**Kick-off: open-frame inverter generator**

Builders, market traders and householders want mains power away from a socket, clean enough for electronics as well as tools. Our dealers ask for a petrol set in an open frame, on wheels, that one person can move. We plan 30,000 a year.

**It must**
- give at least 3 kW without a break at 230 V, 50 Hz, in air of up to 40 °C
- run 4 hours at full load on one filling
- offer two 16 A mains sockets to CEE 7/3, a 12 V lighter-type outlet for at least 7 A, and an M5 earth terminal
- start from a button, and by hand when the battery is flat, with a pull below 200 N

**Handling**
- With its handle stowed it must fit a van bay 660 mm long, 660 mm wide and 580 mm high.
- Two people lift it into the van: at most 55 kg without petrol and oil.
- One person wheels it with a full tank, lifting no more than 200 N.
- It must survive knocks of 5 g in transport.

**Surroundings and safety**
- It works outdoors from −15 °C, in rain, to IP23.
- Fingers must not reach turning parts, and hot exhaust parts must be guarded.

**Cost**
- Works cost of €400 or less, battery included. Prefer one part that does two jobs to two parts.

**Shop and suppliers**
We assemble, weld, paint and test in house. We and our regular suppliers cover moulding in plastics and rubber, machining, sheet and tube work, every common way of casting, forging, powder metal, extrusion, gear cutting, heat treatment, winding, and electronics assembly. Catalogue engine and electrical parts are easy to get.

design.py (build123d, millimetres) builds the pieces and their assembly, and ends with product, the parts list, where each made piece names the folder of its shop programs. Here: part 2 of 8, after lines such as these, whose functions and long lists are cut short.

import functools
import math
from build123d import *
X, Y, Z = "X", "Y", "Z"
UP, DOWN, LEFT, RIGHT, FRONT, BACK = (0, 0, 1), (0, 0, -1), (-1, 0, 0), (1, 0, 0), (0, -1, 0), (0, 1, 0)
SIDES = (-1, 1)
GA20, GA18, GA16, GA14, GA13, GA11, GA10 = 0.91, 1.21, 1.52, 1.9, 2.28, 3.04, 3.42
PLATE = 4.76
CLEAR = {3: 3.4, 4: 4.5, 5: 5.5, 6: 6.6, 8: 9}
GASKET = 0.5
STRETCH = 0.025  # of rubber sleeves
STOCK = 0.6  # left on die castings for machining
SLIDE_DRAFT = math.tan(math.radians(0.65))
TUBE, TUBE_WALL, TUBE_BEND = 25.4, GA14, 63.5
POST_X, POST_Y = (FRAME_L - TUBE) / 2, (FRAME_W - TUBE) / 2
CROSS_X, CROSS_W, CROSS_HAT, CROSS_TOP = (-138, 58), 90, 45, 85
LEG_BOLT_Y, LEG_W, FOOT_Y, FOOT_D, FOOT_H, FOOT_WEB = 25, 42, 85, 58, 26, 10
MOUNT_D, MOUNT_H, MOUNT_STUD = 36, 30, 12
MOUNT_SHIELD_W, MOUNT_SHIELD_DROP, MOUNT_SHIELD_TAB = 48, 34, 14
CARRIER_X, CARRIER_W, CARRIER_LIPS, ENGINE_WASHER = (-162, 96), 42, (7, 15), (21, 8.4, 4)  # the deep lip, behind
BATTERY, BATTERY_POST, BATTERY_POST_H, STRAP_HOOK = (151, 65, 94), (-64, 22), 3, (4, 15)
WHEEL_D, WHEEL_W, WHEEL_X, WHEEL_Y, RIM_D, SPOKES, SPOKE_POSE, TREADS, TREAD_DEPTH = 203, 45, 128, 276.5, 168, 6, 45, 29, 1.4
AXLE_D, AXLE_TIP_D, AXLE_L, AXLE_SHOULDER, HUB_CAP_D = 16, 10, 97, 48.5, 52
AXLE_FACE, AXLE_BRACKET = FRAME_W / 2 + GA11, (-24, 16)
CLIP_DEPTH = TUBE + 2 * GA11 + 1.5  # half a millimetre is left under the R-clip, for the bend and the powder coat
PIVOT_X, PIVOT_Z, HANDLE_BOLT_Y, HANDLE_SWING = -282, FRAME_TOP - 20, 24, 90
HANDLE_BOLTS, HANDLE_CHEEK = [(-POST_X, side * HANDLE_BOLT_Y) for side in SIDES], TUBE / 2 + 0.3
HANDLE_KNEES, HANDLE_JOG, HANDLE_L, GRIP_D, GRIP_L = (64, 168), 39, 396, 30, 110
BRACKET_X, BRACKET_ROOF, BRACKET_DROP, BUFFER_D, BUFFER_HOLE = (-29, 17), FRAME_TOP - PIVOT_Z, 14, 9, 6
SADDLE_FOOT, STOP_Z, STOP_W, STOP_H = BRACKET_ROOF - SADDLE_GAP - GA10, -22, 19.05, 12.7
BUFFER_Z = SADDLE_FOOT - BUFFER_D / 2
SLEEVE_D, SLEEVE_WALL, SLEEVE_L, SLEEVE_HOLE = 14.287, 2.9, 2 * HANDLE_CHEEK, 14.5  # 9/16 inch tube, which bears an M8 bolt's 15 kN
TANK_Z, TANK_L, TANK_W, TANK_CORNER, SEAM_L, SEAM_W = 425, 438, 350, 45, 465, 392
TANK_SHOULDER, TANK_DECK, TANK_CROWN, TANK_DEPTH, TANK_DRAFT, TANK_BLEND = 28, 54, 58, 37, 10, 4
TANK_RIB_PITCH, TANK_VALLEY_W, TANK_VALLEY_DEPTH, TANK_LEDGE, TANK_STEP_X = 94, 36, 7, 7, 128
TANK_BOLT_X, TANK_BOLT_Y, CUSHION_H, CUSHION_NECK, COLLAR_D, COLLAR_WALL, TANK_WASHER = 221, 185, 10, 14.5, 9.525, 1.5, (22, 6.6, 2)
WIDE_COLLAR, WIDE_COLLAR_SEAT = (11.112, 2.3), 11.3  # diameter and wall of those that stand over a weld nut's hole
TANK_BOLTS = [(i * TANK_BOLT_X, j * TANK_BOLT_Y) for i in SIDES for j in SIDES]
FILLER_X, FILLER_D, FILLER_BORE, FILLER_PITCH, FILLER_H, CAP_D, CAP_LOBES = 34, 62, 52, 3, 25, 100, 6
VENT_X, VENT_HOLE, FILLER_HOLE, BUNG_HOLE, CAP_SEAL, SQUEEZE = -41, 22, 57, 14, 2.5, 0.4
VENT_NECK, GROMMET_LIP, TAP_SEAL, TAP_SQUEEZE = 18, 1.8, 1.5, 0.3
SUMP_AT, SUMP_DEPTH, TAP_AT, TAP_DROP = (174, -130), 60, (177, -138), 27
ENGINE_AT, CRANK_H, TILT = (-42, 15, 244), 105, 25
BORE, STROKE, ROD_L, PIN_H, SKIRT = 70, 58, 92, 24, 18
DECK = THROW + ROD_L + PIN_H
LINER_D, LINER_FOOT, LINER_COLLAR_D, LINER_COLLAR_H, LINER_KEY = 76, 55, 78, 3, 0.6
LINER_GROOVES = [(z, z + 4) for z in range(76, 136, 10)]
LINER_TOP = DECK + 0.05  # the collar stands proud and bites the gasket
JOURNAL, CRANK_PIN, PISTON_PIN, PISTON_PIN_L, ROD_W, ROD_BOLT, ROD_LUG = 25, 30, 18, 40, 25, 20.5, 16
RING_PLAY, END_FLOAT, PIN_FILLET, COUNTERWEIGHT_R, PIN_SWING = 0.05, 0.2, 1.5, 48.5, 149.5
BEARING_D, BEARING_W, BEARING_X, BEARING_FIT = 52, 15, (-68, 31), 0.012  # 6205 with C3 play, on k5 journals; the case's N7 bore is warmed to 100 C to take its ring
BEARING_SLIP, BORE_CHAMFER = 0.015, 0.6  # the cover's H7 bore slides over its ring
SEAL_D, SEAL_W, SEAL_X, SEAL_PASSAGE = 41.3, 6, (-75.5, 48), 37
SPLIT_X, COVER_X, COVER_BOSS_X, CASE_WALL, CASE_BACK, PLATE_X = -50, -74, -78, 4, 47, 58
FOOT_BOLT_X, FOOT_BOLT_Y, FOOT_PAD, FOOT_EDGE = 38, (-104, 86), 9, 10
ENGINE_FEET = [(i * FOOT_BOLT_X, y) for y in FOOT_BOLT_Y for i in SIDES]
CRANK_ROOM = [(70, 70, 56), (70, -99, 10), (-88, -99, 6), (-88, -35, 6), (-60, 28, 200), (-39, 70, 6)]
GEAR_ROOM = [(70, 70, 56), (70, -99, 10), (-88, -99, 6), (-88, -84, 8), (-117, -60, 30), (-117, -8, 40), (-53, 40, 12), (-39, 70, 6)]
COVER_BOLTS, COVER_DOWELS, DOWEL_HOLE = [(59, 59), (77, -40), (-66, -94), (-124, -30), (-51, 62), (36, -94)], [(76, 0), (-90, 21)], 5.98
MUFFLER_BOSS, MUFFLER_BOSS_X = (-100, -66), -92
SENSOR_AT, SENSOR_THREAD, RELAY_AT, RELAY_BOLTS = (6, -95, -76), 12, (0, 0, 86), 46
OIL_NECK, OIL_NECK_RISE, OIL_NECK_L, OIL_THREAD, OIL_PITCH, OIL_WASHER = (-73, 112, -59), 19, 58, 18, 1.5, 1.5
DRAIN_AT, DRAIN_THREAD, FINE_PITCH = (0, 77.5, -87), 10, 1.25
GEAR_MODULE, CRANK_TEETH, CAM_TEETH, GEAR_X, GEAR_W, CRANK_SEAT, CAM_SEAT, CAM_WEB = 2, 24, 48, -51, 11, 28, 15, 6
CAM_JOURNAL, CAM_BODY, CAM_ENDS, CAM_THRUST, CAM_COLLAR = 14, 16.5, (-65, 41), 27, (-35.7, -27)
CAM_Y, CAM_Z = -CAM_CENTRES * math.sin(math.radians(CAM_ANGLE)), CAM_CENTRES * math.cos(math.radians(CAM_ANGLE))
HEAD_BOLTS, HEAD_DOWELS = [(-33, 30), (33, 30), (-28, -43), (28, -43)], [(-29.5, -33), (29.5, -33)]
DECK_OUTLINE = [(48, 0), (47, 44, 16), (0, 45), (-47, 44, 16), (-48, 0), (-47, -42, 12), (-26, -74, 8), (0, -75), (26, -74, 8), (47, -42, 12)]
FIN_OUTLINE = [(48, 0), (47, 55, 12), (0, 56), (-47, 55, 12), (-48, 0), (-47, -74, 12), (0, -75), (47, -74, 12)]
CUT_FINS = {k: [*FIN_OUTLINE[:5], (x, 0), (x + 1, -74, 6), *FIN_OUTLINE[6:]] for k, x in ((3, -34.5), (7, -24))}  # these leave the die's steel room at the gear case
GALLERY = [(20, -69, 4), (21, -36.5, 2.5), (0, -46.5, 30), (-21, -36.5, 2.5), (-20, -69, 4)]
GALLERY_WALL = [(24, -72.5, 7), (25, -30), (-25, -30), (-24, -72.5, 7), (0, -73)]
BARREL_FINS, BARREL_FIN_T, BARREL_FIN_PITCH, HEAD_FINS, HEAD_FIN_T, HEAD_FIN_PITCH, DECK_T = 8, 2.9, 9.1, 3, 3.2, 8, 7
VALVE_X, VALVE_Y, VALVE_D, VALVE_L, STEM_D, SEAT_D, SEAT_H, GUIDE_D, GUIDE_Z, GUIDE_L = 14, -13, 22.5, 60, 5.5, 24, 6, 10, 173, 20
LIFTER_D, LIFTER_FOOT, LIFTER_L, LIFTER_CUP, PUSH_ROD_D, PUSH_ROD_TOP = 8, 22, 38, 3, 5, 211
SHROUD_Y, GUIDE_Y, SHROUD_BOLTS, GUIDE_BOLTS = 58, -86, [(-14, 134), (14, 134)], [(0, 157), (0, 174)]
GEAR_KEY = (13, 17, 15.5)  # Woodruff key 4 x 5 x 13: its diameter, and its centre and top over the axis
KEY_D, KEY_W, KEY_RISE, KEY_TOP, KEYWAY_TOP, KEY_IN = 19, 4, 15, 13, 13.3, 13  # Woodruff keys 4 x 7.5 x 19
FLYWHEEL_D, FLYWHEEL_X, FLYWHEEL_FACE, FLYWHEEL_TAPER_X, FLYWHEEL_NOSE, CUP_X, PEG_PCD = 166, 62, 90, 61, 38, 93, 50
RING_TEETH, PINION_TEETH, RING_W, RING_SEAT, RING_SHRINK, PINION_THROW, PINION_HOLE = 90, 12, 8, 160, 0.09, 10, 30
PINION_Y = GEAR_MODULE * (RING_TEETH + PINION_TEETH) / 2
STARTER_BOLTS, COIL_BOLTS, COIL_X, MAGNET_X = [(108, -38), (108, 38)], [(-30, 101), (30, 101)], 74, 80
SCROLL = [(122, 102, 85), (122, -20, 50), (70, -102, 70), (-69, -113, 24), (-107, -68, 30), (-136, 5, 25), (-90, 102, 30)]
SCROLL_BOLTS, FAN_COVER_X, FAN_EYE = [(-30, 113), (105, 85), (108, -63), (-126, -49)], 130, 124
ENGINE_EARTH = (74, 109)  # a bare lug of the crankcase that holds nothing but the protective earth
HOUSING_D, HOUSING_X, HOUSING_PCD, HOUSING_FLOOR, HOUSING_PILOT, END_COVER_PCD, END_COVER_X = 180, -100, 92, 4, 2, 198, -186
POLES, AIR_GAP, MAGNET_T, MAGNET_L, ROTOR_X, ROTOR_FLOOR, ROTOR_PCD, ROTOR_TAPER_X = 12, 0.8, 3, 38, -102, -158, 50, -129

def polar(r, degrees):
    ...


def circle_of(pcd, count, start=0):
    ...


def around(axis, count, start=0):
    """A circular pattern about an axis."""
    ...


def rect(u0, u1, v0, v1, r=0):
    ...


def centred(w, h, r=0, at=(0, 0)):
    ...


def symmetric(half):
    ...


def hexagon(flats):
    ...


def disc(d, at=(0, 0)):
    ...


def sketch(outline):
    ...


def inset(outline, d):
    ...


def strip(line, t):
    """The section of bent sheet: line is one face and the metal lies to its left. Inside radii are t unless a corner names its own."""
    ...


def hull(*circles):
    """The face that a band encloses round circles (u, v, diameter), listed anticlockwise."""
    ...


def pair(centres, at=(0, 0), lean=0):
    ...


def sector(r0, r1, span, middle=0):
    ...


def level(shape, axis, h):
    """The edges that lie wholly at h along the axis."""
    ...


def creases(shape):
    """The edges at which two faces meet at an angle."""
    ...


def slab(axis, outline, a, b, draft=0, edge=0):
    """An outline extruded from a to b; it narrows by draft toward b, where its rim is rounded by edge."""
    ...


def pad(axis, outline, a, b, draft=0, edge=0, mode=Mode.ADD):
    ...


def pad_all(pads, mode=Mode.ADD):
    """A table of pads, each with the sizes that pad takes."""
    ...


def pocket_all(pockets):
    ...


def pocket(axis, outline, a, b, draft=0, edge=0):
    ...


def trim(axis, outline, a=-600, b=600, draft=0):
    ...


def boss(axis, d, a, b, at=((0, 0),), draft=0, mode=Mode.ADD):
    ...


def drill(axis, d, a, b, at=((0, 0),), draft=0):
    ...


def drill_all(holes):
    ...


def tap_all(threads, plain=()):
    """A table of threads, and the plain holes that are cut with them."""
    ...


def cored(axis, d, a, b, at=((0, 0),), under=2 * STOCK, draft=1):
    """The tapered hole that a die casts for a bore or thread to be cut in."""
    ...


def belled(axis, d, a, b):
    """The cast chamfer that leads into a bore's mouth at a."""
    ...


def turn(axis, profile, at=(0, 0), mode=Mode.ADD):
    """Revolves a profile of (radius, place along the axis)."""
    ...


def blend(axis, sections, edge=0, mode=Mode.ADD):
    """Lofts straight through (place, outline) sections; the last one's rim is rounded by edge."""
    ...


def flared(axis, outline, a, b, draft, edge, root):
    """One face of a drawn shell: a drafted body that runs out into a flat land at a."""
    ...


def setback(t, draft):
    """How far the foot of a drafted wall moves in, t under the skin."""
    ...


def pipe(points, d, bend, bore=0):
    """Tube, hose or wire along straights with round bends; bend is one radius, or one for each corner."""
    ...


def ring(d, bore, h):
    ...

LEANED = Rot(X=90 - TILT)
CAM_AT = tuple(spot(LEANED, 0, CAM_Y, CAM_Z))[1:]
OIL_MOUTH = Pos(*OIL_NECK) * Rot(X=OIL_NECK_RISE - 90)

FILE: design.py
def make_battery():
    (length, width, height), (x, y) = BATTERY, BATTERY_POST
    with BuildPart() as part:
        pad(Z, centred(length, width, 3), height, 0, edge=2)
        pocket(Z, sketch(centred(length + 1, width + 1)) - sketch(centred(length - 1, width - 1, 2.5)), height - 12, height - 13)  # the lid's seam
        pocket(Z, centred(104, 20, 4, (14, 0)), height, height - 0.5)  # the cover of its six valves
        for d, rise in ((12, BATTERY_POST_H), (6, BATTERY_POST_H + 10)):
            boss(Z, d, height, height + rise, pair(2 * y, (x, 0), 90))  # M6 studs
    return part.part


def make_battery_strap():
    half, hook = BATTERY[0] / 2, BATTERY[0] / 2 + STRAP_HOOK[0]
    with BuildPart() as part:
        pad(Y, strip(symmetric([(-hook, STRAP_HOOK[1] - 8), (-hook, 40), (-half - 1, BATTERY[2], 1)]), 2), -11, 11)
        pocket(X, centred(10, GA16, at=(0, STRAP_HOOK[1] + GA16 / 2)), -100, 100)
    return part.part


LEG_RISE = CROSS_TOP - GA14 - PLATE - FOOT_H


def make_leg():
    with BuildPart() as part:
        pad(X, strip(symmetric([(-FOOT_Y - 26, 0), (-FOOT_Y + 26, 0), (-LEG_BOLT_Y - 20, LEG_RISE)]), PLATE), 0.5 - LEG_W / 2, LEG_W / 2 - 0.5)
        trim(Z, centred(LEG_W, 2 * FOOT_Y + 50, 10))
        drill(Z, CLEAR[8], 0, LEG_RISE + PLATE, pair(2 * LEG_BOLT_Y, lean=90) + pair(2 * FOOT_Y, lean=90))
    return part.part


def make_foot():
    """It grips a steel sleeve, which its bolt clamps to the leg."""
    bore = SLEEVE_D / 2 * (1 - STRETCH)
    with BuildPart() as part:
        turn(Z, [(15, 0, 1), (FOOT_D / 2 - 0.5, 0, 2), (FOOT_D / 2, FOOT_H, 1), (bore, FOOT_H), (bore, FOOT_H - FOOT_WEB), (14, FOOT_H - FOOT_WEB, 1)])
    return part.part


def make_engine_mount():
    with BuildPart() as part:
        r = MOUNT_D / 2
        turn(Z, [(0, 0), (r, 0), (r, 3), (r - 4, MOUNT_H / 2, 25), (r, MOUNT_H - 3), (r, MOUNT_H), (0, MOUNT_H)])
        boss(Z, 8, -MOUNT_STUD, MOUNT_H + MOUNT_STUD)
    return part.part


def make_engine_carrier():
    with BuildPart() as part:
        pad(X, strip([(CARRIER_W / 2 + 1, -CARRIER_LIPS[1]), (CARRIER_W / 2 + 1, 0), (-CARRIER_W / 2 - 1, 0), (-CARRIER_W / 2 - 1, -CARRIER_LIPS[0])], GA13), *CARRIER_X)
        drill(Z, CLEAR[8], 0, -GA13, [(x, 0) for x in CROSS_X] + pair(2 * FOOT_BOLT_X, (ENGINE_AT[0], 0)))
    return part.part


def make_mount_shield():
    """Hangs over the carrier's edge and keeps the muffler's heat off the rubber mount."""
    half, front = MOUNT_SHIELD_W / 2, -CARRIER_W / 2 - 1.5
    with BuildPart() as part:
        pad(X, strip([(front, -MOUNT_SHIELD_DROP), (front, 0, 3), (MOUNT_SHIELD_TAB, 0)], GA20), -half, half)
        fillet(part.edges().filter_by(Axis.Y).group_by(Axis.Z)[0] + part.edges().filter_by(Axis.Z).group_by(Axis.Y)[-1], 5)
        drill(Z, CLEAR[8], 0, GA20)
    return part.part


# ---------------------------------------------------------------- wheels and handle

WHEEL_FACE, HUB_END = WHEEL_W / 2, AXLE_FACE + AXLE_SHOULDER - WHEEL_Y - 0.3
BARREL, SPOKE_BACK, HUB_HEEL, CAP_HOOKS = RIM_D / 2 - 4.2, 4 - WHEEL_FACE, AXLE_FACE - WHEEL_Y + 0.3, 2
HUB_WAIST, CAP_FLOOR, HOOK_W = (HUB_HEEL + HUB_END) / 2, HUB_END - 2, 8
RIM = [(RIM_D / 2 + crown, z) for z, crown in symmetric([(-WHEEL_FACE, -0.1), (1.5 - WHEEL_FACE, 0), (-0.5, 0.3)])]
SCOOP, SCOOP_DEPTH, HUB_WALL = [(42.5, -11.5, 7), (100, -42, 7), (100, 42, 7), (42.5, 11.5, 7)], 7, 3
WHEEL_WINDOW = [(59, -17, 2), (90, -34.5), (90, 34.5), (59, 17, 2), (63.5, 0, 55)]


def wheel_face(t):
    """The domed face with a scoop between each two spokes, t under the skin."""
    top = WHEEL_FACE - 1 - t
    with BuildPart() as form:
        turn(Z, [(0, -WHEEL_FACE), (WHEEL_D / 2 + 10, -WHEEL_FACE), (WHEEL_D / 2 + 10, top - 2), (35, top, 100), (0, top)])
        with around(Z, SPOKES, 30):
            pocket(Z, inset(SCOOP, -setback(t, 22)), top + 1, top + 1 - SCOOP_DEPTH, 22, 2 + t)
        fillet([e for e in creases(form.part) if e.length < WHEEL_D], 3.5 - t)
        turn(Z, [(0, -WHEEL_FACE), (BARREL + 2, -WHEEL_FACE), (BARREL + 2, top - 11 - t / 2), (BARREL - 7.5 - t / 2, top, 8 - t), (50, top + 2), (0, top + 2)], mode=Mode.INTERSECT)
    return form.part


def wheel_hollow():
    """The room behind the spokes."""
    with BuildPart() as hollow:
        boss(Z, 2 * BARREL + 1.4, -WHEEL_FACE, WHEEL_FACE, draft=1)
        with around(Z, SPOKES, 30):
            pocket(Z, inset(WHEEL_WINDOW, -HUB_WALL), WHEEL_FACE, SPOKE_BACK, 1)
            pocket(Z, rect(10, 62, -1.1, 1.1), WHEEL_FACE, -6, 0.6)  # ribs
        drill(Z, HUB_CAP_D + 2 * HUB_WALL, WHEEL_FACE, CAP_FLOOR - HUB_WALL, draft=1)
        add(wheel_face(HUB_WALL), mode=Mode.INTERSECT)
    return hollow.part


@functools.cache
def make_wheel_hub():
    """Six hollow spokes between windows. z points outward."""
    with BuildPart() as part:
        add(wheel_face(0))
        with around(Z, SPOKES, 30):
            pocket(Z, WHEEL_WINDOW, WHEEL_FACE, SPOKE_BACK, 1)
        turn(Z, [(BARREL - 0.2, -WHEEL_FACE), *RIM, (BARREL + 1.2, WHEEL_FACE), (BARREL + 0.5, WHEEL_FACE - 0.7)])
        with BuildPart(mode=Mode.SUBTRACT):
            pad(Z, disc(HUB_CAP_D + 1.2), WHEEL_FACE, CAP_FLOOR, 1.5)
            boss(Z, AXLE_D + 3, CAP_FLOOR, HUB_HEEL)
            with around(Z, CAP_HOOKS):
                pad(Z, sector(HUB_CAP_D / 2 - 4, HUB_CAP_D / 2, 24), CAP_FLOOR, CAP_FLOOR - HUB_WALL)
        add(wheel_hollow(), mode=Mode.SUBTRACT)
        with BuildPart():
            boss(Z, 24, HUB_END, HUB_HEEL, draft=1)
            drill_all((Z, AXLE_D + 0.8, end, HUB_WAIST, [(0, 0)], 0.6) for end in (HUB_HEEL, HUB_END))
    return part.part


def make_tyre():
    """Four rows of blocks, long and short by turns."""
    r, pitch = WHEEL_D / 2, 360 / TREADS
    side = [(r - 9, WHEEL_FACE + 0.5, 10), (r - 1.5, WHEEL_FACE - 5, 6), (r - 0.7, 10), (r - TREAD_DEPTH + 0.1, 8.2), (r - 0.3, 7.7), (r, 4, 40)]
    with BuildPart() as groove:
        pad(X, [(-1, 1), (0.4, 1), (2.6, WHEEL_FACE), (-1.2, WHEEL_FACE)], r - 4, r + 1)
        trim(Y, [(r - TREAD_DEPTH, 0), (r + 1, 0), (r + 1, WHEEL_FACE), (r - 3.8, WHEEL_FACE), (r - TREAD_DEPTH - 0.1, 7)])
    with BuildPart() as part:
        turn(Z, [*RIM[1:-1], *side, *[(p[0], -p[1], *p[2:]) for p in side[::-1]]])
        with Locations(*[Rot(Z=(k + share + half / 2) * pitch) * Rot(X=180 * half) for k in range(TREADS) for share in (0, 0.36) for half in (0, 1)]):
            add(groove.part, mode=Mode.SUBTRACT)
    return part.part


HUB_CAP_INSIDE = [(0, WHEEL_FACE - 1.8), (HUB_CAP_D / 2 - 2.3, WHEEL_FACE - 1.8, 0.8), (HUB_CAP_D / 2 - 1.7, CAP_FLOOR - 6)]


def make_hub_cap():
    """Two tongues of its skirt reach through the hub and catch behind it."""
    r, barb = HUB_CAP_D / 2 - 0.2, CAP_FLOOR - HUB_WALL - 0.1
    with BuildPart() as part:
        turn(Z, [*HUB_CAP_INSIDE, (r - 0.4, barb - 2.9), (r + 0.7, barb), (r, barb), (r - 0.3, WHEEL_FACE, 1.5), (0, WHEEL_FACE)])
        with around(Z, CAP_HOOKS):
            pocket(X, [(HOOK_W / 2 - 0.4, barb - 4), (HOOK_W / 2 + 0.3, CAP_FLOOR + 5), (HOOK_W / 2 + 1.8, CAP_FLOOR + 5), (HOOK_W / 2 + 2.1, CAP_FLOOR), (r + 2, CAP_FLOOR), (r + 2, barb - 4)], -r - 2, r + 2)
        with Locations(Rot(Z=-32)):
            pocket(Z, centred(6, 5, 0.5, (0, -r)), WHEEL_FACE, WHEEL_FACE - 1.2, 3)  # prising notch
    return part.part


AXLE_TOP = AXLE_SHOULDER + 3
AXLE_TIP, AXLE_HOLE = AXLE_TOP - AXLE_L, (X, 2.2, -AXLE_TIP_D / 2, AXLE_TIP_D, [(0, -CLIP_DEPTH)])
AXLE_PROFILE = [(0, AXLE_TIP), (AXLE_TIP_D / 2 - 1, AXLE_TIP), (AXLE_TIP_D / 2, AXLE_TIP + 2), (AXLE_TIP_D / 2, 0), (AXLE_D / 2 - 0.5, 0), (AXLE_D / 2, 0.5),
                (AXLE_D / 2, AXLE_SHOULDER, 0.3), (12, AXLE_SHOULDER, 0.3), (12, AXLE_TOP, 1), (0, AXLE_TOP)]


def make_axle_pin():
    """The origin is on the shoulder that bears on the frame."""
    with BuildPart() as part:
        turn(Z, AXLE_PROFILE)
        drill(*AXLE_HOLE)
    return part.part


def make_r_clip():
    with BuildPart() as part:
        pipe([(12, 0, 0), (-20, 0, 0), (-20, 9, 0), (-13, 9, 0), (-7.5, 2.4, 0), (0, 7.5, 0), (6.5, 2.6, 0), (12, 6.5, 0)], 2, 2.5)
    return part.part


def make_handle_saddle():
    """A channel round the top tube, whose two flanges carry the handle's moment to the bolts. The origin is the handle's pivot."""
    top, tube_x, width = BRACKET_ROOF + GA10, -POST_X - PIVOT_X, 2 * HANDLE_BOLT_Y + 26
    with BuildPart() as part:
        pad(Y, strip([(tube_x + 14, top), (BRACKET_X[1], top), (BRACKET_X[1], SADDLE_FOOT), (tube_x + 14, SADDLE_FOOT)], GA10), -width / 2, width / 2)
        fillet(part.edges().filter_by(Axis.Z).group_by(Axis.X)[-1], 4)
        drill(Z, CLEAR[8], SADDLE_FOOT, top, pair(2 * HANDLE_BOLT_Y, (tube_x, 0), 90))
    return part.part


def make_handle_bracket():
    """A channel that is welded to the saddle."""
    with BuildPart() as part:
        pad(X, strip(symmetric([(-HANDLE_CHEEK, -BRACKET_DROP), (-HANDLE_CHEEK, BRACKET_ROOF)]), GA11), *BRACKET_X)
        fillet(part.edges().filter_by(Axis.Y).group_by(Axis.Z)[0].group_by(Axis.X)[0], 6)
        drill(Y, 8.3, -20, 20)
    return part.part


HANDLE_WAY = [(0, 0, 11), (0, 0, -HANDLE_KNEES[0]), (-HANDLE_JOG, 0, -HANDLE_KNEES[1]), (-HANDLE_JOG, 0, -HANDLE_L)]
HANDLE_HOLES = [(Y, SLEEVE_HOLE, -TUBE / 2, TUBE), (X, BUFFER_HOLE, TUBE / 2, 0, [(0, BUFFER_Z)])]


def make_handle():
    """It turns on a sleeve, which the pivot bolt clamps between the bracket's cheeks."""
    with BuildPart() as part:
        pipe(HANDLE_WAY, TUBE, TUBE_BEND, TUBE - 2 * TUBE_WALL)
        drill_all(HANDLE_HOLES)
    return part.part


def make_handle_stop():
    """A block that is coped to the handle; it bears under the bracket's roof when the handle is raised."""
    with BuildPart() as part:
        pad(X, centred(STOP_W, STOP_H), -BRACKET_ROOF, -9)
        drill(Z, TUBE, -STOP_H, STOP_H)
    return part.part


def make_handle_buffer():
    """A barbed plug, which stops the hanging handle under the saddle"""
    r, neck, tip = BUFFER_D / 2, BUFFER_HOLE / 2 + 0.15, BRACKET_X[1] + 10
    with BuildPart() as part:
        turn(X, [(0, 7.5), (neck - 0.6, 7.5), (neck + 0.5, 10), (neck, 10), (neck, TUBE / 2), (r, TUBE / 2), (r, tip, 1), (0, tip)])
    return part.part


def make_handle_grip():
    r, bore = GRIP_D / 2, TUBE / 2 * (1 - STRETCH)
    with BuildPart() as part:
        turn(Z, [(0, -3), (r, -3, 3), (r, GRIP_L - 3, 1), (bore, GRIP_L - 3), (bore, 0), (0, 0)])
        for k in range(1, 7):
            turn(Z, disc(3, (r + 0.8, 15 * k)), mode=Mode.SUBTRACT)
    return part.part


# ---------------------------------------------------------------- tank

TANK_OUTLINE = centred(TANK_L, TANK_W, TANK_CORNER)


def tank_valley(t):
    """The cut between two ribs: it stands on a ledge at the shoulder's height, climbs over a round brow and crosses the deck."""
    foot = TANK_SHOULDER * math.tan(math.radians(TANK_DRAFT)) - TANK_W / 2 + TANK_LEDGE
    way = [(0, y, z) for y, z in symmetric([(foot - 6, TANK_SHOULDER - 12), (foot + 9, TANK_DECK - TANK_VALLEY_DEPTH)])]
    section = symmetric([(TANK_VALLEY_W / 2, 0, 6), (TANK_VALLEY_W / 2 + 10, 20)])
    ledge = Plane.XY.offset(TANK_SHOULDER - t)
    with BuildPart() as cut:
        with BuildLine(mode=Mode.PRIVATE) as path:
            FilletPolyline(*way, radius=18)
        sweep(Plane(way[0], x_dir=RIGHT, z_dir=Vector(way[0]) - Vector(way[1])) * sketch(inset(section, -t)), path.wire())
        split(bisect_by=ledge)
        fillet([e for e in level(cut.part, Z, TANK_SHOULDER - t) if abs(e.center().Y) < 14 - foot], TANK_BLEND + t)
    return cut.part


def tank_step(t):
    """The cut that leaves a shoulder round one end."""
    section = [(-12, TANK_SHOULDER - 18), (12, TANK_SHOULDER + 8, 10), (20, TANK_SHOULDER + 10.5, 8), (37, TANK_CROWN + 5), (-12, TANK_CROWN + 5)]
    flank = Plane((TANK_STEP_X, 0, TANK_SHOULDER + 8), z_dir=(2, 0, 1)).offset(-t)
    with BuildPart() as cut:
        with BuildLine(mode=Mode.PRIVATE) as path:
            FilletPolyline((0, -TANK_W / 2), (TANK_L / 2, -TANK_W / 2), (TANK_L / 2, TANK_W / 2), (0, TANK_W / 2), radius=TANK_CORNER)
        sweep(Pos(0, -TANK_W / 2) * (Plane.YZ * sketch(inset(section, -t))), path.wire())
        split(bisect_by=flank)
        fillet([e for e in cut.faces().filter_by(flank).edges() if abs(e.center().Y) < TANK_W / 2 + 8 and e.center().Z < TANK_CROWN], TANK_BLEND + t)
    return cut.part


@functools.cache
def tank_crown(t):
    """The upper shell's form, t under its skin: a deck with three ribs a side, a waisted crown and a shoulder round each end."""
    waisted = symmetric([(55, -87, 75), (213, -122, 23), (213, 122, 23), (55, 87, 75)])
    with BuildPart() as form:
        above_seam = lambda: [e for e in creases(form.part) if e.center().Z > 10]
        add(flared(Z, inset(TANK_OUTLINE, setback(t, TANK_DRAFT)), GA20 - t, TANK_DECK - t, TANK_DRAFT, 8 - t, 3 + t))
        with Locations(*pair(TANK_RIB_PITCH)):
            add(tank_valley(t), mode=Mode.SUBTRACT)
        fillet(above_seam(), TANK_BLEND - t)
        with BuildPart():
            pad(Z, inset(waisted, setback(t, 60)), TANK_DECK - TANK_VALLEY_DEPTH - 0.5 - t, TANK_CROWN - t, 60, 12 - t)
            trim(Y, symmetric([(TANK_RIB_PITCH, 0), (TANK_RIB_PITCH, TANK_DECK - 4), (TANK_L, TANK_DECK - 4), (TANK_L, 2 * TANK_CROWN)]))
        fillet(above_seam(), TANK_BLEND + t)
        with around(Z, 2):
            add(tank_step(t), mode=Mode.SUBTRACT)
        fillet(above_seam(), TANK_BLEND - t)
    return form.part


SEAM_HOLES = (Z, CUSHION_NECK, -2, 2, TANK_BOLTS)
TANK_TOP_HOLES = [SEAM_HOLES, (Z, FILLER_HOLE, TANK_CROWN - 2, TANK_CROWN + 1, [(FILLER_X, 0)]), (Z, VENT_HOLE, TANK_CROWN - 2, TANK_CROWN + 1, [(VENT_X, 0)])]
TANK_BOTTOM_HOLES = [SEAM_HOLES, (Z, BUNG_HOLE, -SUMP_DEPTH - 1, -TANK_DEPTH, [TAP_AT])]


def tank_shell(form, holes):
    add(form(0))
    trim(Z, centred(SEAM_L, SEAM_W, 10))
    drill_all(holes)
    add(form(GA20), mode=Mode.SUBTRACT)


def make_tank_top():
    with BuildPart() as part:
        tank_shell(tank_crown, TANK_TOP_HOLES)
    return part.part


def tank_belly(t):
    with BuildPart() as form:
        add(flared(Z, inset(TANK_OUTLINE, t), t - GA20, t - TANK_DEPTH, 2, 5 - t, 3 + t))
        turn(Z, [(0, -30), (38, -30), (38, t - TANK_DEPTH), (36 - t, t - TANK_DEPTH, 1.5 + t), (33 - t, t - SUMP_DEPTH, 15 - t), (0, t - SUMP_DEPTH)], SUMP_AT)
    return form.part


def make_tank_bottom():
    with BuildPart() as part:
        tank_shell(tank_belly, TANK_BOTTOM_HOLES)
    return part.part


NECK_TOP, NECK_ROOT, NECK_RELIEF, NECK_SPIGOT = FILLER_H, FILLER_D - 4, (3, 10), (-2, 0)
NECK_LEDGE = 1.5  # the strainer hangs on it, below the lip that the cap seals on
NECK_INSIDE = [(FILLER_BORE / 2 + NECK_LEDGE, NECK_TOP), (FILLER_BORE / 2 + NECK_LEDGE, NECK_TOP - NECK_LEDGE), (FILLER_BORE / 2, NECK_TOP - NECK_LEDGE)]
NECK_OUTSIDE = [(NECK_ROOT / 2, NECK_TOP), (FILLER_D / 2, NECK_TOP - 2), (FILLER_D / 2, NECK_SPIGOT[0])]
NECK_GROOVES = {"the thread's relief": (NECK_ROOT, NECK_RELIEF), "the spigot": (FILLER_HOLE - 0.1, NECK_SPIGOT)}


def make_filler_neck():
    with BuildPart() as part:
        turn(Z, [*NECK_OUTSIDE, (FILLER_BORE / 2, NECK_SPIGOT[0]), *NECK_INSIDE[::-1]])
        for root, flanks in NECK_GROOVES.values():
            turn(Z, rect(root / 2, FILLER_D, *flanks), mode=Mode.SUBTRACT)
    return part.part


STRAINER_R, STRAINER_DEPTH = FILLER_BORE / 2 - 0.2, 62
STRAINER_INSIDE = [(STRAINER_R - 1.5, 1), (STRAINER_R - 5.4, 1.5 - STRAINER_DEPTH), (0, 1.5 - STRAINER_DEPTH)]


def make_fuel_strainer():
    r = STRAINER_R
    with BuildPart() as part:
        turn(Z, [(0, -STRAINER_DEPTH), (r - 4, -STRAINER_DEPTH, 1.5), (r, 0), (r + NECK_LEDGE, 0), (r + NECK_LEDGE, 1), *STRAINER_INSIDE])
        with around(Z, 18):
            pocket(Z, rect(8, 19, -0.6, 0.6), 1.5 - STRAINER_DEPTH, -STRAINER_DEPTH, 3)
    return part.part


def make_cap_seal():
    return ring(FILLER_D + 2 * SQUEEZE, FILLER_BORE - 6, CAP_SEAL)


CAP_R, CAP_SKIRT, CAP_WALL, CAP_THREAD, CAP_FIELD_D = CAP_D / 2, 24, 3, (-2, -15), 56
CAP_STAR = [(*polar(r, (k + 0.5) * 360 / CAP_LOBES + a), edge) for k in range(CAP_LOBES) for a, r, edge in symmetric([(-18, 36.2, 5), (-11, CAP_R + 0.5, 3.5)])]


def cap_form(t):
    """A round skirt, and a domed star between whose lobes the fingers lie; t under the skin."""
    r, top = CAP_R - t, CAP_WALL - t
    with BuildPart() as form:
        pad(Z, inset(CAP_STAR, t), -CAP_SKIRT, top + 1, 1)
        turn(Z, [(0, -CAP_SKIRT), (r + 1.5, -CAP_SKIRT), (r + 0.5, top - 3.5, 10 - t), (30, top, 20), (0, top)], mode=Mode.INTERSECT)
        turn(Z, [(0, -CAP_SKIRT), (r - 2, -CAP_SKIRT), (r - 2.5, top - 9.5, 7 - t), (30, top - 4), (0, top - 4)])
    return form.part


def make_fuel_cap():
    """The origin is the face that presses the seal."""
    with BuildPart() as part:
        add(cap_form(0))
        add(cap_form(CAP_WALL), mode=Mode.SUBTRACT)
        boss(Z, FILLER_D + 7, 0, CAP_THREAD[1], draft=1)
        with around(Z, CAP_LOBES, 180 / CAP_LOBES):
            pad(Z, rect(FILLER_D / 2 + 1, CAP_R - 9, -0.9, 0.9), 0, CAP_THREAD[1] + 1, 0.7)  # ribs that brace the thread
        drill_all([(Z, CAP_FIELD_D, CAP_WALL, CAP_WALL - 0.5, [(0, 0)], 20), (Z, FILLER_D, 0, CAP_THREAD[1])])
    return part.part


BUNG_OUTSIDE = [(9.5, 0, 0.3), (9.5, 3, 0.3), (BUNG_HOLE / 2 - 0.05, 3), (BUNG_HOLE / 2 - 0.05, 8, 0.3)]


def make_tank_bung():
    """M10 x 1.25 for the fuel tap."""
    with BuildPart() as part:
        turn(Z, [(5, 0), *BUNG_OUTSIDE, (5, BUNG_OUTSIDE[-1][1])])
    return part.part


CUSHION_TOP = CUSHION_H / 2 + 0.6


def make_tank_cushion():
    """One above the seam and one below; their necks meet in its hole, and the bolt squeezes them down to the collar."""
    bore, neck = WIDE_COLLAR[0] / 2, CUSHION_NECK / 2
    with BuildPart() as part:
        turn(Z, [(bore, 0), (neck, 0), (neck, GA20), (10.5, GA20), (11.5, CUSHION_TOP), (bore, CUSHION_TOP)])
    return part.part


def make_collar(length, d=COLLAR_D, wall=COLLAR_WALL):
    """Takes the clamp of an M6 bolt through rubber or plastic."""
    return ring(d, d - 2 * wall, length)


def make_hose_clamp(d):
    """A spring band with two ears."""
    with BuildPart() as part:
        boss(Z, d + 1.2, 0, 6)
        with Locations(Rot(Z=-25), Rot(Z=25)):
            pad(Z, rect(0, d / 2 + 4.5, -0.3, 0.3), 1, 5)
        drill(Z, d - 0.2, 0, 6)
    return part.part


def make_vent_valve():
    """Its neck squeezes a rubber grommet into the tank's hole, and its barb catches under it."""
    under = -GA20 - GROMMET_LIP
    with BuildPart() as part:
        turn(Z, [(0, -22), (8, -22), (VENT_NECK / 2 + 0.8, under - 1), (VENT_NECK / 2 + 0.8, under), (VENT_NECK / 2, under), (VENT_NECK / 2, GROMMET_LIP), (16, GROMMET_LIP),
                 (16, 4), (17.5, 4), (17.5, 8, 2), (6, 9), (5, 16, 2), (0, 16)])
        boss(Y, 4.5, 0, -30, [(0, 12)])
        drill(Y, 2.5, 0, -30, [(0, 12)])
        drill(Z, 3, -22, 13.5)
    return part.part


def make_fuel_tap():
    """The origin is under the tank's bung. Its lock nut sets the way it faces, and squeezes the seal."""
    with BuildPart() as part:
        boss(Z, 10, 8, -14)
        pad(Z, hexagon(14), TAP_SQUEEZE - TAP_SEAL, -8)
        boss(Z, 16.5, TAP_SQUEEZE - TAP_SEAL, -2.5)
        pad(Z, centred(13, 13, 2), -12, -20)
        pad(Z, centred(22, 20, 5), -19, -36)
        turn(Z, [(0, -35), (11, -35), (11, -40), (0, -40)])
        boss(Y, 12, 0, -14, [(0, -TAP_DROP)])
        drill(Y, 6, -11, -14, [(0, -TAP_DROP)])
        boss(X, 16, 0, 15, [(0, -TAP_DROP)])
        boss(X, 5, 0, -24, [(0, -TAP_DROP)])
        drill(X, 8, -5, 15, [(0, -TAP_DROP)])
        drill(X, 3, 0, -24, [(0, -TAP_DROP)])
        drill(Z, 4, 8, -TAP_DROP)
    return part.part


def make_tap_seal():
    return ring(16, 10 * (1 - STRETCH), TAP_SEAL)


def make_tap_bowl():
    with BuildPart() as part:
        boss(Z, 18, -40, -45)
        pad(Z, hexagon(12), -45, -50)
    return part.part


def make_tap_lever():
    with BuildPart() as part:
        boss(X, 7.9, -4.9, 19)
        pad(X, hull((0, 0, 11), (-20, 6, 6)), 15.2, 25, edge=1.5)
        drill(X, 3, -5, 1.5)
        drill(Z, 2.8, 0, 5)
    return part.part


# ---------------------------------------------------------------- crankcase

SLIDE_PARTING, SCROLL_BACK = Pos(0, 0, -32) * Rot(X=53), CASE_BACK - 1.8
PUSH_RODS = [(side * VALVE_X, CAM_Y) for side in SIDES]

SUMP_BOLTS = [y for y, z in COVER_BOLTS[2::3]]
SUMP_RIDGES = [[(at + y, z, r) for y, z, r in symmetric([(11.5, -101, 0), (7, -86.5, 6)])] for at in SUMP_BOLTS]
CASE_ROOMS = [(X, CRANK_ROOM, SPLIT_X - STOCK, CASE_BACK - 1, 1, 3), (X, inset(GEAR_ROOM, -0.5), SPLIT_X - STOCK, GEAR_X + GEAR_W + 1, 1)]
SUMP_DENTS = [[(z, centred(length, width, 2, (8.5, at))) for z, length, width in ((-103, 71, 18), (-91, 70, 5.5))] for at in SUMP_BOLTS]
FLANGE_POCKET = [(-53, 105, 1.6), (-1, 105, 3), (26, 82.5, 3), (26, 70.5, 3), (15, 70.5, 3), (-12.5, 84.5, 3), (-12.5, 96.5, 6), (-36.5, 96.5, 3)]
STARTER_SEAT = [(111, -64, 50), (111, 90, 50)]
CASE_BORES = {"bearing": (X, BEARING_D - BEARING_FIT, BEARING_X[1], BEARING_X[1] + BEARING_W), "seal": (X, SEAL_D, SEAL_X[1] + SEAL_W, SEAL_X[1]),
              "camshaft": (X, CAM_JOURNAL, CAM_THRUST, CAM_ENDS[1] + 1, [CAM_AT]), "dowels": (X, DOWEL_HOLE, SPLIT_X, SPLIT_X + 5.5, COVER_DOWELS)}
CASE_TAPS = {"cover": (X, 8, SPLIT_X, SPLIT_X + 18, COVER_BOLTS), "relay": (Z, 5, RELAY_AT[2], RELAY_AT[2] - 10, pair(RELAY_BOLTS, RELAY_AT))}
SCROLL_TAPS = [*SCROLL_BOLTS, *STARTER_BOLTS, ENGINE_EARTH]
CASE_HOLES = {"scroll": (X, 6, PLATE_X, SCROLL_BACK, SCROLL_TAPS), "feet": (Z, CLEAR[8], -CRANK_H, FOOT_PAD - CRANK_H, ENGINE_FEET),
              "drain": (Y, DRAIN_THREAD, DRAIN_AT[1], 67, [DRAIN_AT[::2]]), "sensor": (Y, SENSOR_THREAD, SENSOR_AT[1], -86, [SENSOR_AT[::2]])}
BARREL_BORES = {"foot": (Z, BORE, DECK, LINER_FOOT - 4), "dowels": (Z, DOWEL_HOLE, DECK, DECK - 5.5, HEAD_DOWELS), "lifters": (Z, LIFTER_D, 88, 63, PUSH_RODS)}
LINER_MANDREL = [(Z, BORE + 1, DECK + STOCK, LINER_FOOT), (Z, BORE - 2 * STOCK, LINER_FOOT, LINER_FOOT - 4, [(0, 0)], 3), (Z, LINER_COLLAR_D, DECK + STOCK, DECK)]
LINER_BOSS = symmetric([(LINER_D / 2 + 4, LINER_FOOT - 3, 3), (LINER_D / 2 + 4, 66.5, 0)])  # fills the crank room behind the liner's foot, so that the core can draw
LINER_SAVER, SAVER_FLOOR = centred(LINER_D + 1, 9.5, 2.5, (0, LINER_FOOT + 5.5)), 22  # cores that boss out from the scroll's side
BARREL_TAPS = {"head": (Z, 8, DECK, DECK - 21, HEAD_BOLTS), "coil": (X, 6, COIL_X, COIL_X - 14, COIL_BOLTS), "shroud": (Y, 6, SHROUD_Y, SHROUD_Y - 13, SHROUD_BOLTS)}
CASE_PINS = {"cover": (X, 6.2, SPLIT_X - STOCK, SPLIT_X + 19, [*COVER_BOLTS[:3], *COVER_BOLTS[4:]], 1), "gear case": (X, 6.2, SPLIT_X - STOCK, SPLIT_X + 12, COVER_BOLTS[3:4], 1),
             "dowels": (X, 4.8, SPLIT_X - STOCK, SPLIT_X + 11, COVER_DOWELS, 1), "lugs": (X, 4.6, SPLIT_X - STOCK, SPLIT_X + 16.5, [(76.5, -49), (-55.5, 53)], 1),
             "rim": (X, 4, SPLIT_X - STOCK, SPLIT_X + 10, [(-122, -39), (-122.5, -20), (-119, -9)], 1), "scroll": (X, 4.6, PLATE_X, CASE_BACK + 1, SCROLL_TAPS, 1)}
BARREL_PINS = {"head": (Z, 6.4, DECK + STOCK, DECK - 30.5, HEAD_BOLTS, 1), "dowels": (Z, 5.4, DECK + STOCK, DECK - 29, HEAD_DOWELS, 1),
               "coil": (X, 4.6, COIL_X, COIL_X - 19, COIL_BOLTS, 1), "shroud": (Y, 4.6, SHROUD_Y, SHROUD_Y - 19, SHROUD_BOLTS, 1),
               "lifters": (Z, LIFTER_D - 1, *BARREL_BORES["lifters"][2:], 1), "oil return": (Z, 7, 72, 62, [(0, -62.5)], 3)}  # crankcase gas rises through the oil return


def slide_face(x, way):
    """Ends a casting at x, in a face that looks toward way and is drafted for both slides."""
    reach = 300
    with Locations(SLIDE_PARTING):
        pocket(Z, [(x, 0), (x - way * reach * SLIDE_DRAFT, reach), (x + way * reach, 0), (x - way * reach * SLIDE_DRAFT, -reach)], -reach, reach)


def cooling_fin(ridge, t, outline):
    """Thickest along the axis on which its slides or cores part."""
    reach, half = 100, t / 2
    tip = half - reach * SLIDE_DRAFT
    with BuildPart() as fin:
        pad(ridge, [(0, -half), (reach, -tip), (reach, tip), (0, half), (-reach, tip), (-reach, -tip)], -reach, reach)
        trim(Z, outline)
    return fin.part


def bearing_ribs(a, b, *spokes):
    """Ribs from a main bearing to the walls; a spoke is (angle, reach)."""
    with BuildPart() as ribs:
        for angle, reach in spokes:
            with Locations(Rot(X=angle)):
                pad(X, rect(29, reach, -2, 2), a, b, 2)
    return ribs.part


def barrel_casting():
    fins = [DECK - DECK_T + BARREL_FIN_T / 2 - BARREL_FIN_PITCH * k for k in range(BARREL_FINS)]
    with BuildPart() as barrel:
        with Locations((0, 0, DECK)):
            add(cooling_fin(X, 2 * DECK_T, DECK_OUTLINE))
        pocket(Z, centred(200, 200), DECK + STOCK, DECK + 10)
        boss(Z, 85, 50, DECK)
        pad(Z, GALLERY_WALL, 50, DECK)
        for x, y in HEAD_BOLTS:
            pad(Z, hull((x, y, 12.5), (math.copysign(33, x), 0, 13.2)), fins[3], DECK)
        for x, z in SHROUD_BOLTS:
            pad(Y, rect(x - 5.5, x + 5.5, z - 5.5, z + 6.5), 36, SHROUD_Y, 1)
        add([Pos(0, 0, z) * cooling_fin(X, BARREL_FIN_T, CUT_FINS.get(k, FIN_OUTLINE)) for k, z in enumerate(fins)])
    return barrel.part


def scroll_casting():
    """The back of the fan's scroll, with the windows that lead part of its air to the barrel's fins."""
    floor = CASE_BACK + 3
    with BuildPart() as scroll:
        pad(X, inset(SCROLL, -2.5), SCROLL_BACK - 1, PLATE_X, 1.5)
        for y, z in [*SCROLL_BOLTS, ENGINE_EARTH]:
            pad(X, hull((y, z, 12), (0.85 * y, 0.85 * z, 6)), SCROLL_BACK - 1, PLATE_X, 1.5)
        pocket(X, inset(SCROLL, 1), PLATE_X, floor, 3, 1.5)
        boss(X, 14, SCROLL_BACK - 1, PLATE_X, STARTER_BOLTS, 1.5)
        drill(X, PINION_HOLE, floor, SCROLL_BACK - 1, [(PINION_Y, 0)], 2)
        with Locations(LEANED):
            for window in ([(-72, 78, 5), (-39, 78, 5), (-39, 116, 5), (-54, 116, 5), (-72, 97, 5)], rect(-21, 21, 66, 118, 5), rect(39, 52, 78, 112, 5)):
                pocket(X, window, floor, SCROLL_BACK - 1, 3)
            boss(X, 13, floor, COIL_X, COIL_BOLTS, 1.5)
        slide_face(SCROLL_BACK, -1)
    return scroll.part


@functools.cache
def crankcase_casting():
    """Open toward -x. Slides form the outside from above and below the barrel, and the front foot from the deck's side, where one carries the liner."""
    mouth, back, gear_floor = SPLIT_X - STOCK, CASE_BACK - 1, GEAR_X + GEAR_W + 1
    sole, instep, liner = -CRANK_H - STOCK, FOOT_PAD - CRANK_H, make_cylinder_liner()
    with BuildPart() as gear_case:
        pad(X, hull((-87, -46, 68), (-88, -84, 8), (*COVER_BOLTS[4], 15), (-95, 44.5, 8), (*COVER_BOLTS[3], 15)), mouth, 0)
        pad(X, hull((*COVER_DOWELS[0], 11.5), (71.5, -21, 3)), mouth, 0)
        slide_face(gear_floor + 4.5, 1)
    with BuildPart() as lugs:
        for k, tail in ((0, (50, 39, 18)), (1, (71.5, -70, 3)), (4, (-58, 45, 18))):
            pad(X, hull((*COVER_BOLTS[k], 16), tail), mouth, 0)
        slide_face(SPLIT_X + 25, 1)
    with BuildPart() as hubs:
        turn(X, [(0, BEARING_X[1]), (30.5, BEARING_X[1], 1), (31, back, 2), (34, back), (34, CASE_BACK + 3), (26, CASE_BACK + 3, 1.5), (25, SEAL_X[1] + SEAL_W), (0, SEAL_X[1] + SEAL_W)])
        boss(X, 24, back, CAM_THRUST - STOCK, [CAM_AT], 2)
        add(bearing_ribs(back, back - 9, (0, 70), (60, 74), (155, 53), (209, 62), (265, 100), (315, 99)))
    with BuildPart() as saver:
        pad(X, LINER_SAVER, CASE_BACK + 3, SAVER_FLOOR, 1.5)
        drill(Z, LINER_D + 8, 0, DECK)
    with BuildPart() as part:
        for y in FOOT_BOLT_Y:
            way, end = math.copysign(1, y), FOOT_BOLT_X + FOOT_EDGE
            pad(X, [(y - way * 13, sole), (y + way * FOOT_EDGE, sole), (y + way * FOOT_EDGE, instep, 1.5), (y - way * 12.5, instep), (y - way * 15, instep + 8),
                    (y - way * 21, instep)], mouth, end)
        pocket(Y, symmetric([(28, sole), (26, instep - 4, 2)]), 0, 150)  # leaves two pads at the back, beside the drain
        pad(X, inset(CRANK_ROOM, -CASE_WALL), mouth, CASE_BACK + 3, 1)
        pad(Y, symmetric([(10, instep - 1), (9, DRAIN_AT[2] + 9, 8)]), 70, DRAIN_AT[1])
        boss(Y, 30, -88, SENSOR_AT[1], [SENSOR_AT[::2]], 28)
        for x, y in pair(RELAY_BOLTS, RELAY_AT):
            blend(Z, [(71, centred(9.6, 21, 4, (x, y - 4))), (RELAY_AT[2], centred(9, 13, 4, (x, y)))])
        add([gear_case.part, lugs.part, LEANED * barrel_casting(), scroll_casting()])
        pocket_all(CASE_ROOMS)
        pad_all((X, inset(ridge, -1), back + 1, mouth, 0.7) for ridge in SUMP_RIDGES)
        with BuildPart(mode=Mode.SUBTRACT):
            for dent in SUMP_DENTS:
                blend(Z, dent)
        add(hubs.part)
        drill_all([*(cored(*CASE_BORES[name]) for name in ("bearing", "seal", "camshaft")), *(belled(*CASE_BORES[name]) for name in ("bearing", "seal")),
                   (X, SEAL_PASSAGE, back - 1, PLATE_X, [(0, 0)], 2), *CASE_PINS.values()])
        with Locations(LEANED):
            pocket(X, FLANGE_POCKET, mouth, gear_floor - 1.5, 2)
            pad(X, LINER_BOSS, back + 1, 0, 1)
            add([liner, saver.part, slab(Z, GALLERY, DECK + STOCK, 71, 0.7, 1)], mode=Mode.SUBTRACT)
            pad_all((Z, hull((x, y, 14.5), (math.copysign(17, x), y, 13.5)), 70, BARREL_BORES["lifters"][2], 2) for x, y in PUSH_RODS)
            drill_all([*LINER_MANDREL, *BARREL_PINS.values()])
    return part.part


def make_crankcase():
    with BuildPart() as milled:
        pad(X, centred(400, 400), SPLIT_X, SPLIT_X - 1)
        for y in FOOT_BOLT_Y:
            pad(Z, centred(110, 40, at=(0, y)), -CRANK_H, -CRANK_H - 1)
        pad(X, hull(*STARTER_SEAT), SCROLL_BACK - 1, CASE_BACK)
        boss(X, 26, CAM_THRUST, CAM_THRUST - 1, [CAM_AT])
        with Locations(LEANED):
            pad(Z, centred(200, 200), DECK, DECK + 1)
    with BuildPart() as part:
        add(crankcase_casting())
        add(milled.part, mode=Mode.SUBTRACT)
        tap_all(CASE_TAPS.values(), [*CASE_BORES.values(), *CASE_HOLES.values()])
        with Locations(LEANED):
            tap_all(BARREL_TAPS.values(), BARREL_BORES.values())
    return part.part


LINER_OUTSIDE = [(LINER_D / 2 - 1, LINER_FOOT), (LINER_D / 2, LINER_FOOT + 2), (LINER_D / 2, DECK - LINER_COLLAR_H, 0.5), (LINER_COLLAR_D / 2, DECK - LINER_COLLAR_H), (LINER_COLLAR_D / 2, LINER_TOP)]


def make_cylinder_liner():
    """Cast into the barrel, which keys into its grooves."""
    with BuildPart() as part:
        turn(Z, [*LINER_OUTSIDE, (BORE / 2, LINER_TOP), (BORE / 2, LINER_FOOT)])
        for flanks in LINER_GROOVES:
            turn(Z, rect(LINER_D / 2 - LINER_KEY, LINER_D, *flanks), mode=Mode.SUBTRACT)
    return part.part


def make_crankcase_gasket():
    with BuildPart() as part:
        pad(X, inset(GEAR_ROOM, -CASE_WALL), 0, GASKET)
        pocket(X, GEAR_ROOM, 0, GASKET)
        boss(X, 16, 0, GASKET, COVER_BOLTS)
        boss(X, 12, 0, GASKET, COVER_DOWELS)
        drill(X, CLEAR[8], 0, GASKET, COVER_BOLTS)
        drill(X, 6.2, 0, GASKET, COVER_DOWELS)
    return part.part


COVER_FACE, COVER_THRUST, HOUSING_BOLTS = SPLIT_X - GASKET, GEAR_X - 0.3, circle_of(HOUSING_PCD, 4, 45)
COVER_BORES = {"bearing": (X, BEARING_D + BEARING_SLIP, BEARING_X[0] + BEARING_W, BEARING_X[0] - END_FLOAT), "seal": (X, SEAL_D, COVER_BOSS_X, SEAL_X[0] + SEAL_W),
               "camshaft": (X, CAM_JOURNAL, COVER_THRUST, CAM_ENDS[0] - 1, [CAM_AT]), "dowels": (X, 6.03, COVER_FACE, COVER_FACE - 5, COVER_DOWELS),
               "bolts": (X, CLEAR[8], COVER_FACE, COVER_X, COVER_BOLTS)}
COVER_TAPS = {"housing": (X, 8, COVER_BOSS_X, COVER_BOSS_X + 14, HOUSING_BOLTS), "muffler": (X, 6, MUFFLER_BOSS_X, MUFFLER_BOSS_X + 12, [MUFFLER_BOSS])}
COVER_PINS = [(X, 8, COVER_FACE + STOCK, COVER_X, COVER_BOLTS, 1), (X, 5, COVER_FACE + STOCK, COVER_FACE - 7, COVER_DOWELS, 1), (X, 6, COVER_X + CASE_WALL, COVER_X - 1, [MUFFLER_BOSS], 3)]
OIL_TAPPED, OIL_DRILLED, NECK_WALL = 12, 18, [(OIL_NECK[0], rect(66, 75, -86, -57.5)), (COVER_FACE + STOCK, rect(66, 74.5, -87.5, -56))]


@functools.cache
def crankcase_cover_casting():
    """A slide cores the oil neck."""
    mouth, floor, outer = COVER_FACE + STOCK, COVER_X + CASE_WALL, COVER_BOSS_X - STOCK
    with BuildPart() as part:
        pad(X, inset(GEAR_ROOM, -CASE_WALL), mouth, COVER_X, 2, 6)
        with Locations(OIL_MOUTH):
            turn(Z, [(0, 0), (12.5, 0), (12.5, -OIL_NECK_L - 8, 11), (0, -OIL_NECK_L - 8)])
        blend(X, NECK_WALL)  # the wall leans the other way under the neck
        boss(X, 19, mouth, COVER_X, COVER_BOLTS, 1)
        boss(X, 12, mouth, mouth - 11, COVER_DOWELS, 1.5)
        pocket(X, GEAR_ROOM, mouth, floor, 2, 2)
        for ridge in SUMP_RIDGES:
            pad(X, ridge, floor - 0.5, mouth, 1)
        turn(X, [(0, BEARING_X[0] + BEARING_W), (30.5, BEARING_X[0] + BEARING_W, 1), (31, floor, 2), (34, floor), (34, COVER_X), (27, COVER_X, 1.5), (26, outer), (0, outer)])
        boss(X, 24, floor, COVER_THRUST + STOCK, [CAM_AT], 2)
        boss(X, 16, COVER_X, outer, HOUSING_BOLTS, 3)
        boss(X, 15, floor, floor + 13, HOUSING_BOLTS, 2)
        boss(X, 14, floor, MUFFLER_BOSS_X, [MUFFLER_BOSS], 1.5)
        add(bearing_ribs(floor, floor + 10, (0, 71), (90, 71), (165, 82), (209, 62), (270, 100)))
        drill_all(cored(*COVER_BORES[name]) for name in ("bearing", "seal", "camshaft"))
        drill_all(belled(*COVER_BORES[name]) for name in ("bearing", "seal"))
        drill(X, SEAL_PASSAGE, BEARING_X[0] + 1, outer, draft=2)
        drill_all([*(cored(*holes, under=2) for holes in COVER_TAPS.values()), *COVER_PINS])
        with Locations(OIL_MOUTH):
            drill(Z, OIL_THREAD - 2.5, 0, -OIL_NECK_L, draft=1)
    return part.part


def make_crankcase_cover():
    with BuildPart() as part:
        add(crankcase_cover_casting())
        pocket(X, centred(400, 400), COVER_FACE, COVER_FACE + 1)
        drill(X, HOUSING_PCD + 20, COVER_BOSS_X, COVER_BOSS_X - 1)
        drill(X, 26, COVER_THRUST, COVER_FACE, [CAM_AT])
        tap_all(COVER_TAPS.values(), COVER_BORES.values())
        with Locations(OIL_MOUTH):
            drill_all([(Z, OIL_THREAD, 0, -OIL_TAPPED), (Z, OIL_THREAD - OIL_PITCH, 0, -OIL_DRILLED)])
    return part.part


DIPSTICK_THREAD, DIPSTICK_D, DIPSTICK_GRIP = 10, 32, 16


def make_dipstick():
    """Its flange squeezes the washer by a sixth."""
    seat_z, r = OIL_WASHER - 0.25, OIL_THREAD / 2
    with BuildPart() as part:
        turn(Z, [(0, 1 - OIL_NECK_L), (1.2, 1 - OIL_NECK_L, 1), (2, 2.5, 0.8), (6, 2.5, 0.8), (6.4, -DIPSTICK_THREAD), (r, -DIPSTICK_THREAD), (r, seat_z - 0.1), (DIPSTICK_D / 2, seat_z + 0.1), (DIPSTICK_D / 2 - 0.3, 4.2, 1.2), (0, 5.8)])
        pad(Z, centred(DIPSTICK_D - 5, 3.6, 1.5), 4, DIPSTICK_GRIP, 1.5, 1)
    return part.part


def make_dipstick_seal():
    return ring(25, OIL_THREAD * (1 - STRETCH), OIL_WASHER)


SENSOR_SEAT, SENSOR_TAIL, SENSOR_TAIL_L = Pos(SENSOR_AT) * Rot(X=90), Pos(0, 0, 7) * Rot(Z=-32) * Rot(Y=58), 26


def make_oil_sensor():
    """Its lead leaves through a moulded boot."""
    with BuildPart() as part:
        turn(Z, [(0, -34), (5, -34), (5, -10), (6, -10), (6, 0), (8, 0), (8, 4), (9.5, 4, 1), (9, 14, 5), (0, 14)])
        pad(Z, hexagon(17), 0, 4)
        with Locations(SENSOR_TAIL):
            turn(Z, [(0, 0), (7, 0), (3, SENSOR_TAIL_L, 1), (0, SENSOR_TAIL_L)])
    return part.part


def make_drain_bolt():
    with BuildPart() as part:
        boss(Z, DRAIN_THREAD, 0, -12)
        boss(Z, 15, 0, 1.5)
        pad(Z, hexagon(12), 0, 8)
    return part.part


def make_oil_seal():
    r, lip = SEAL_D / 2, JOURNAL / 2
    with BuildPart() as part:
        turn(Z, [(lip + 0.6, 0), (r, 0), (r, SEAL_W), (r - 2, SEAL_W), (r - 2, 2), (lip + 2.5, 2), (lip + 2.5, 5), (lip + 0.6, 5), (lip, 4)])
    return part.part


# ---------------------------------------------------------------- crank train

CHEEK, CHEEK_D, CRANK_PIN_R, JOURNAL_R = ROD_W / 2 + 0.3, 39, CRANK_PIN / 2 - 0.025, (JOURNAL + BEARING_FIT) / 2
KEYS, GEAR_KEY_X = [ROTOR_TAPER_X - KEY_IN, FLYWHEEL_TAPER_X + KEY_IN], GEAR_X + GEAR_W - GEAR_KEY[0] / 2 - 0.1
KEY_SEATS = {"tapers'": (KEY_D, KEY_RISE, KEYS), "gear's": (*GEAR_KEY[:2], [GEAR_KEY_X])}
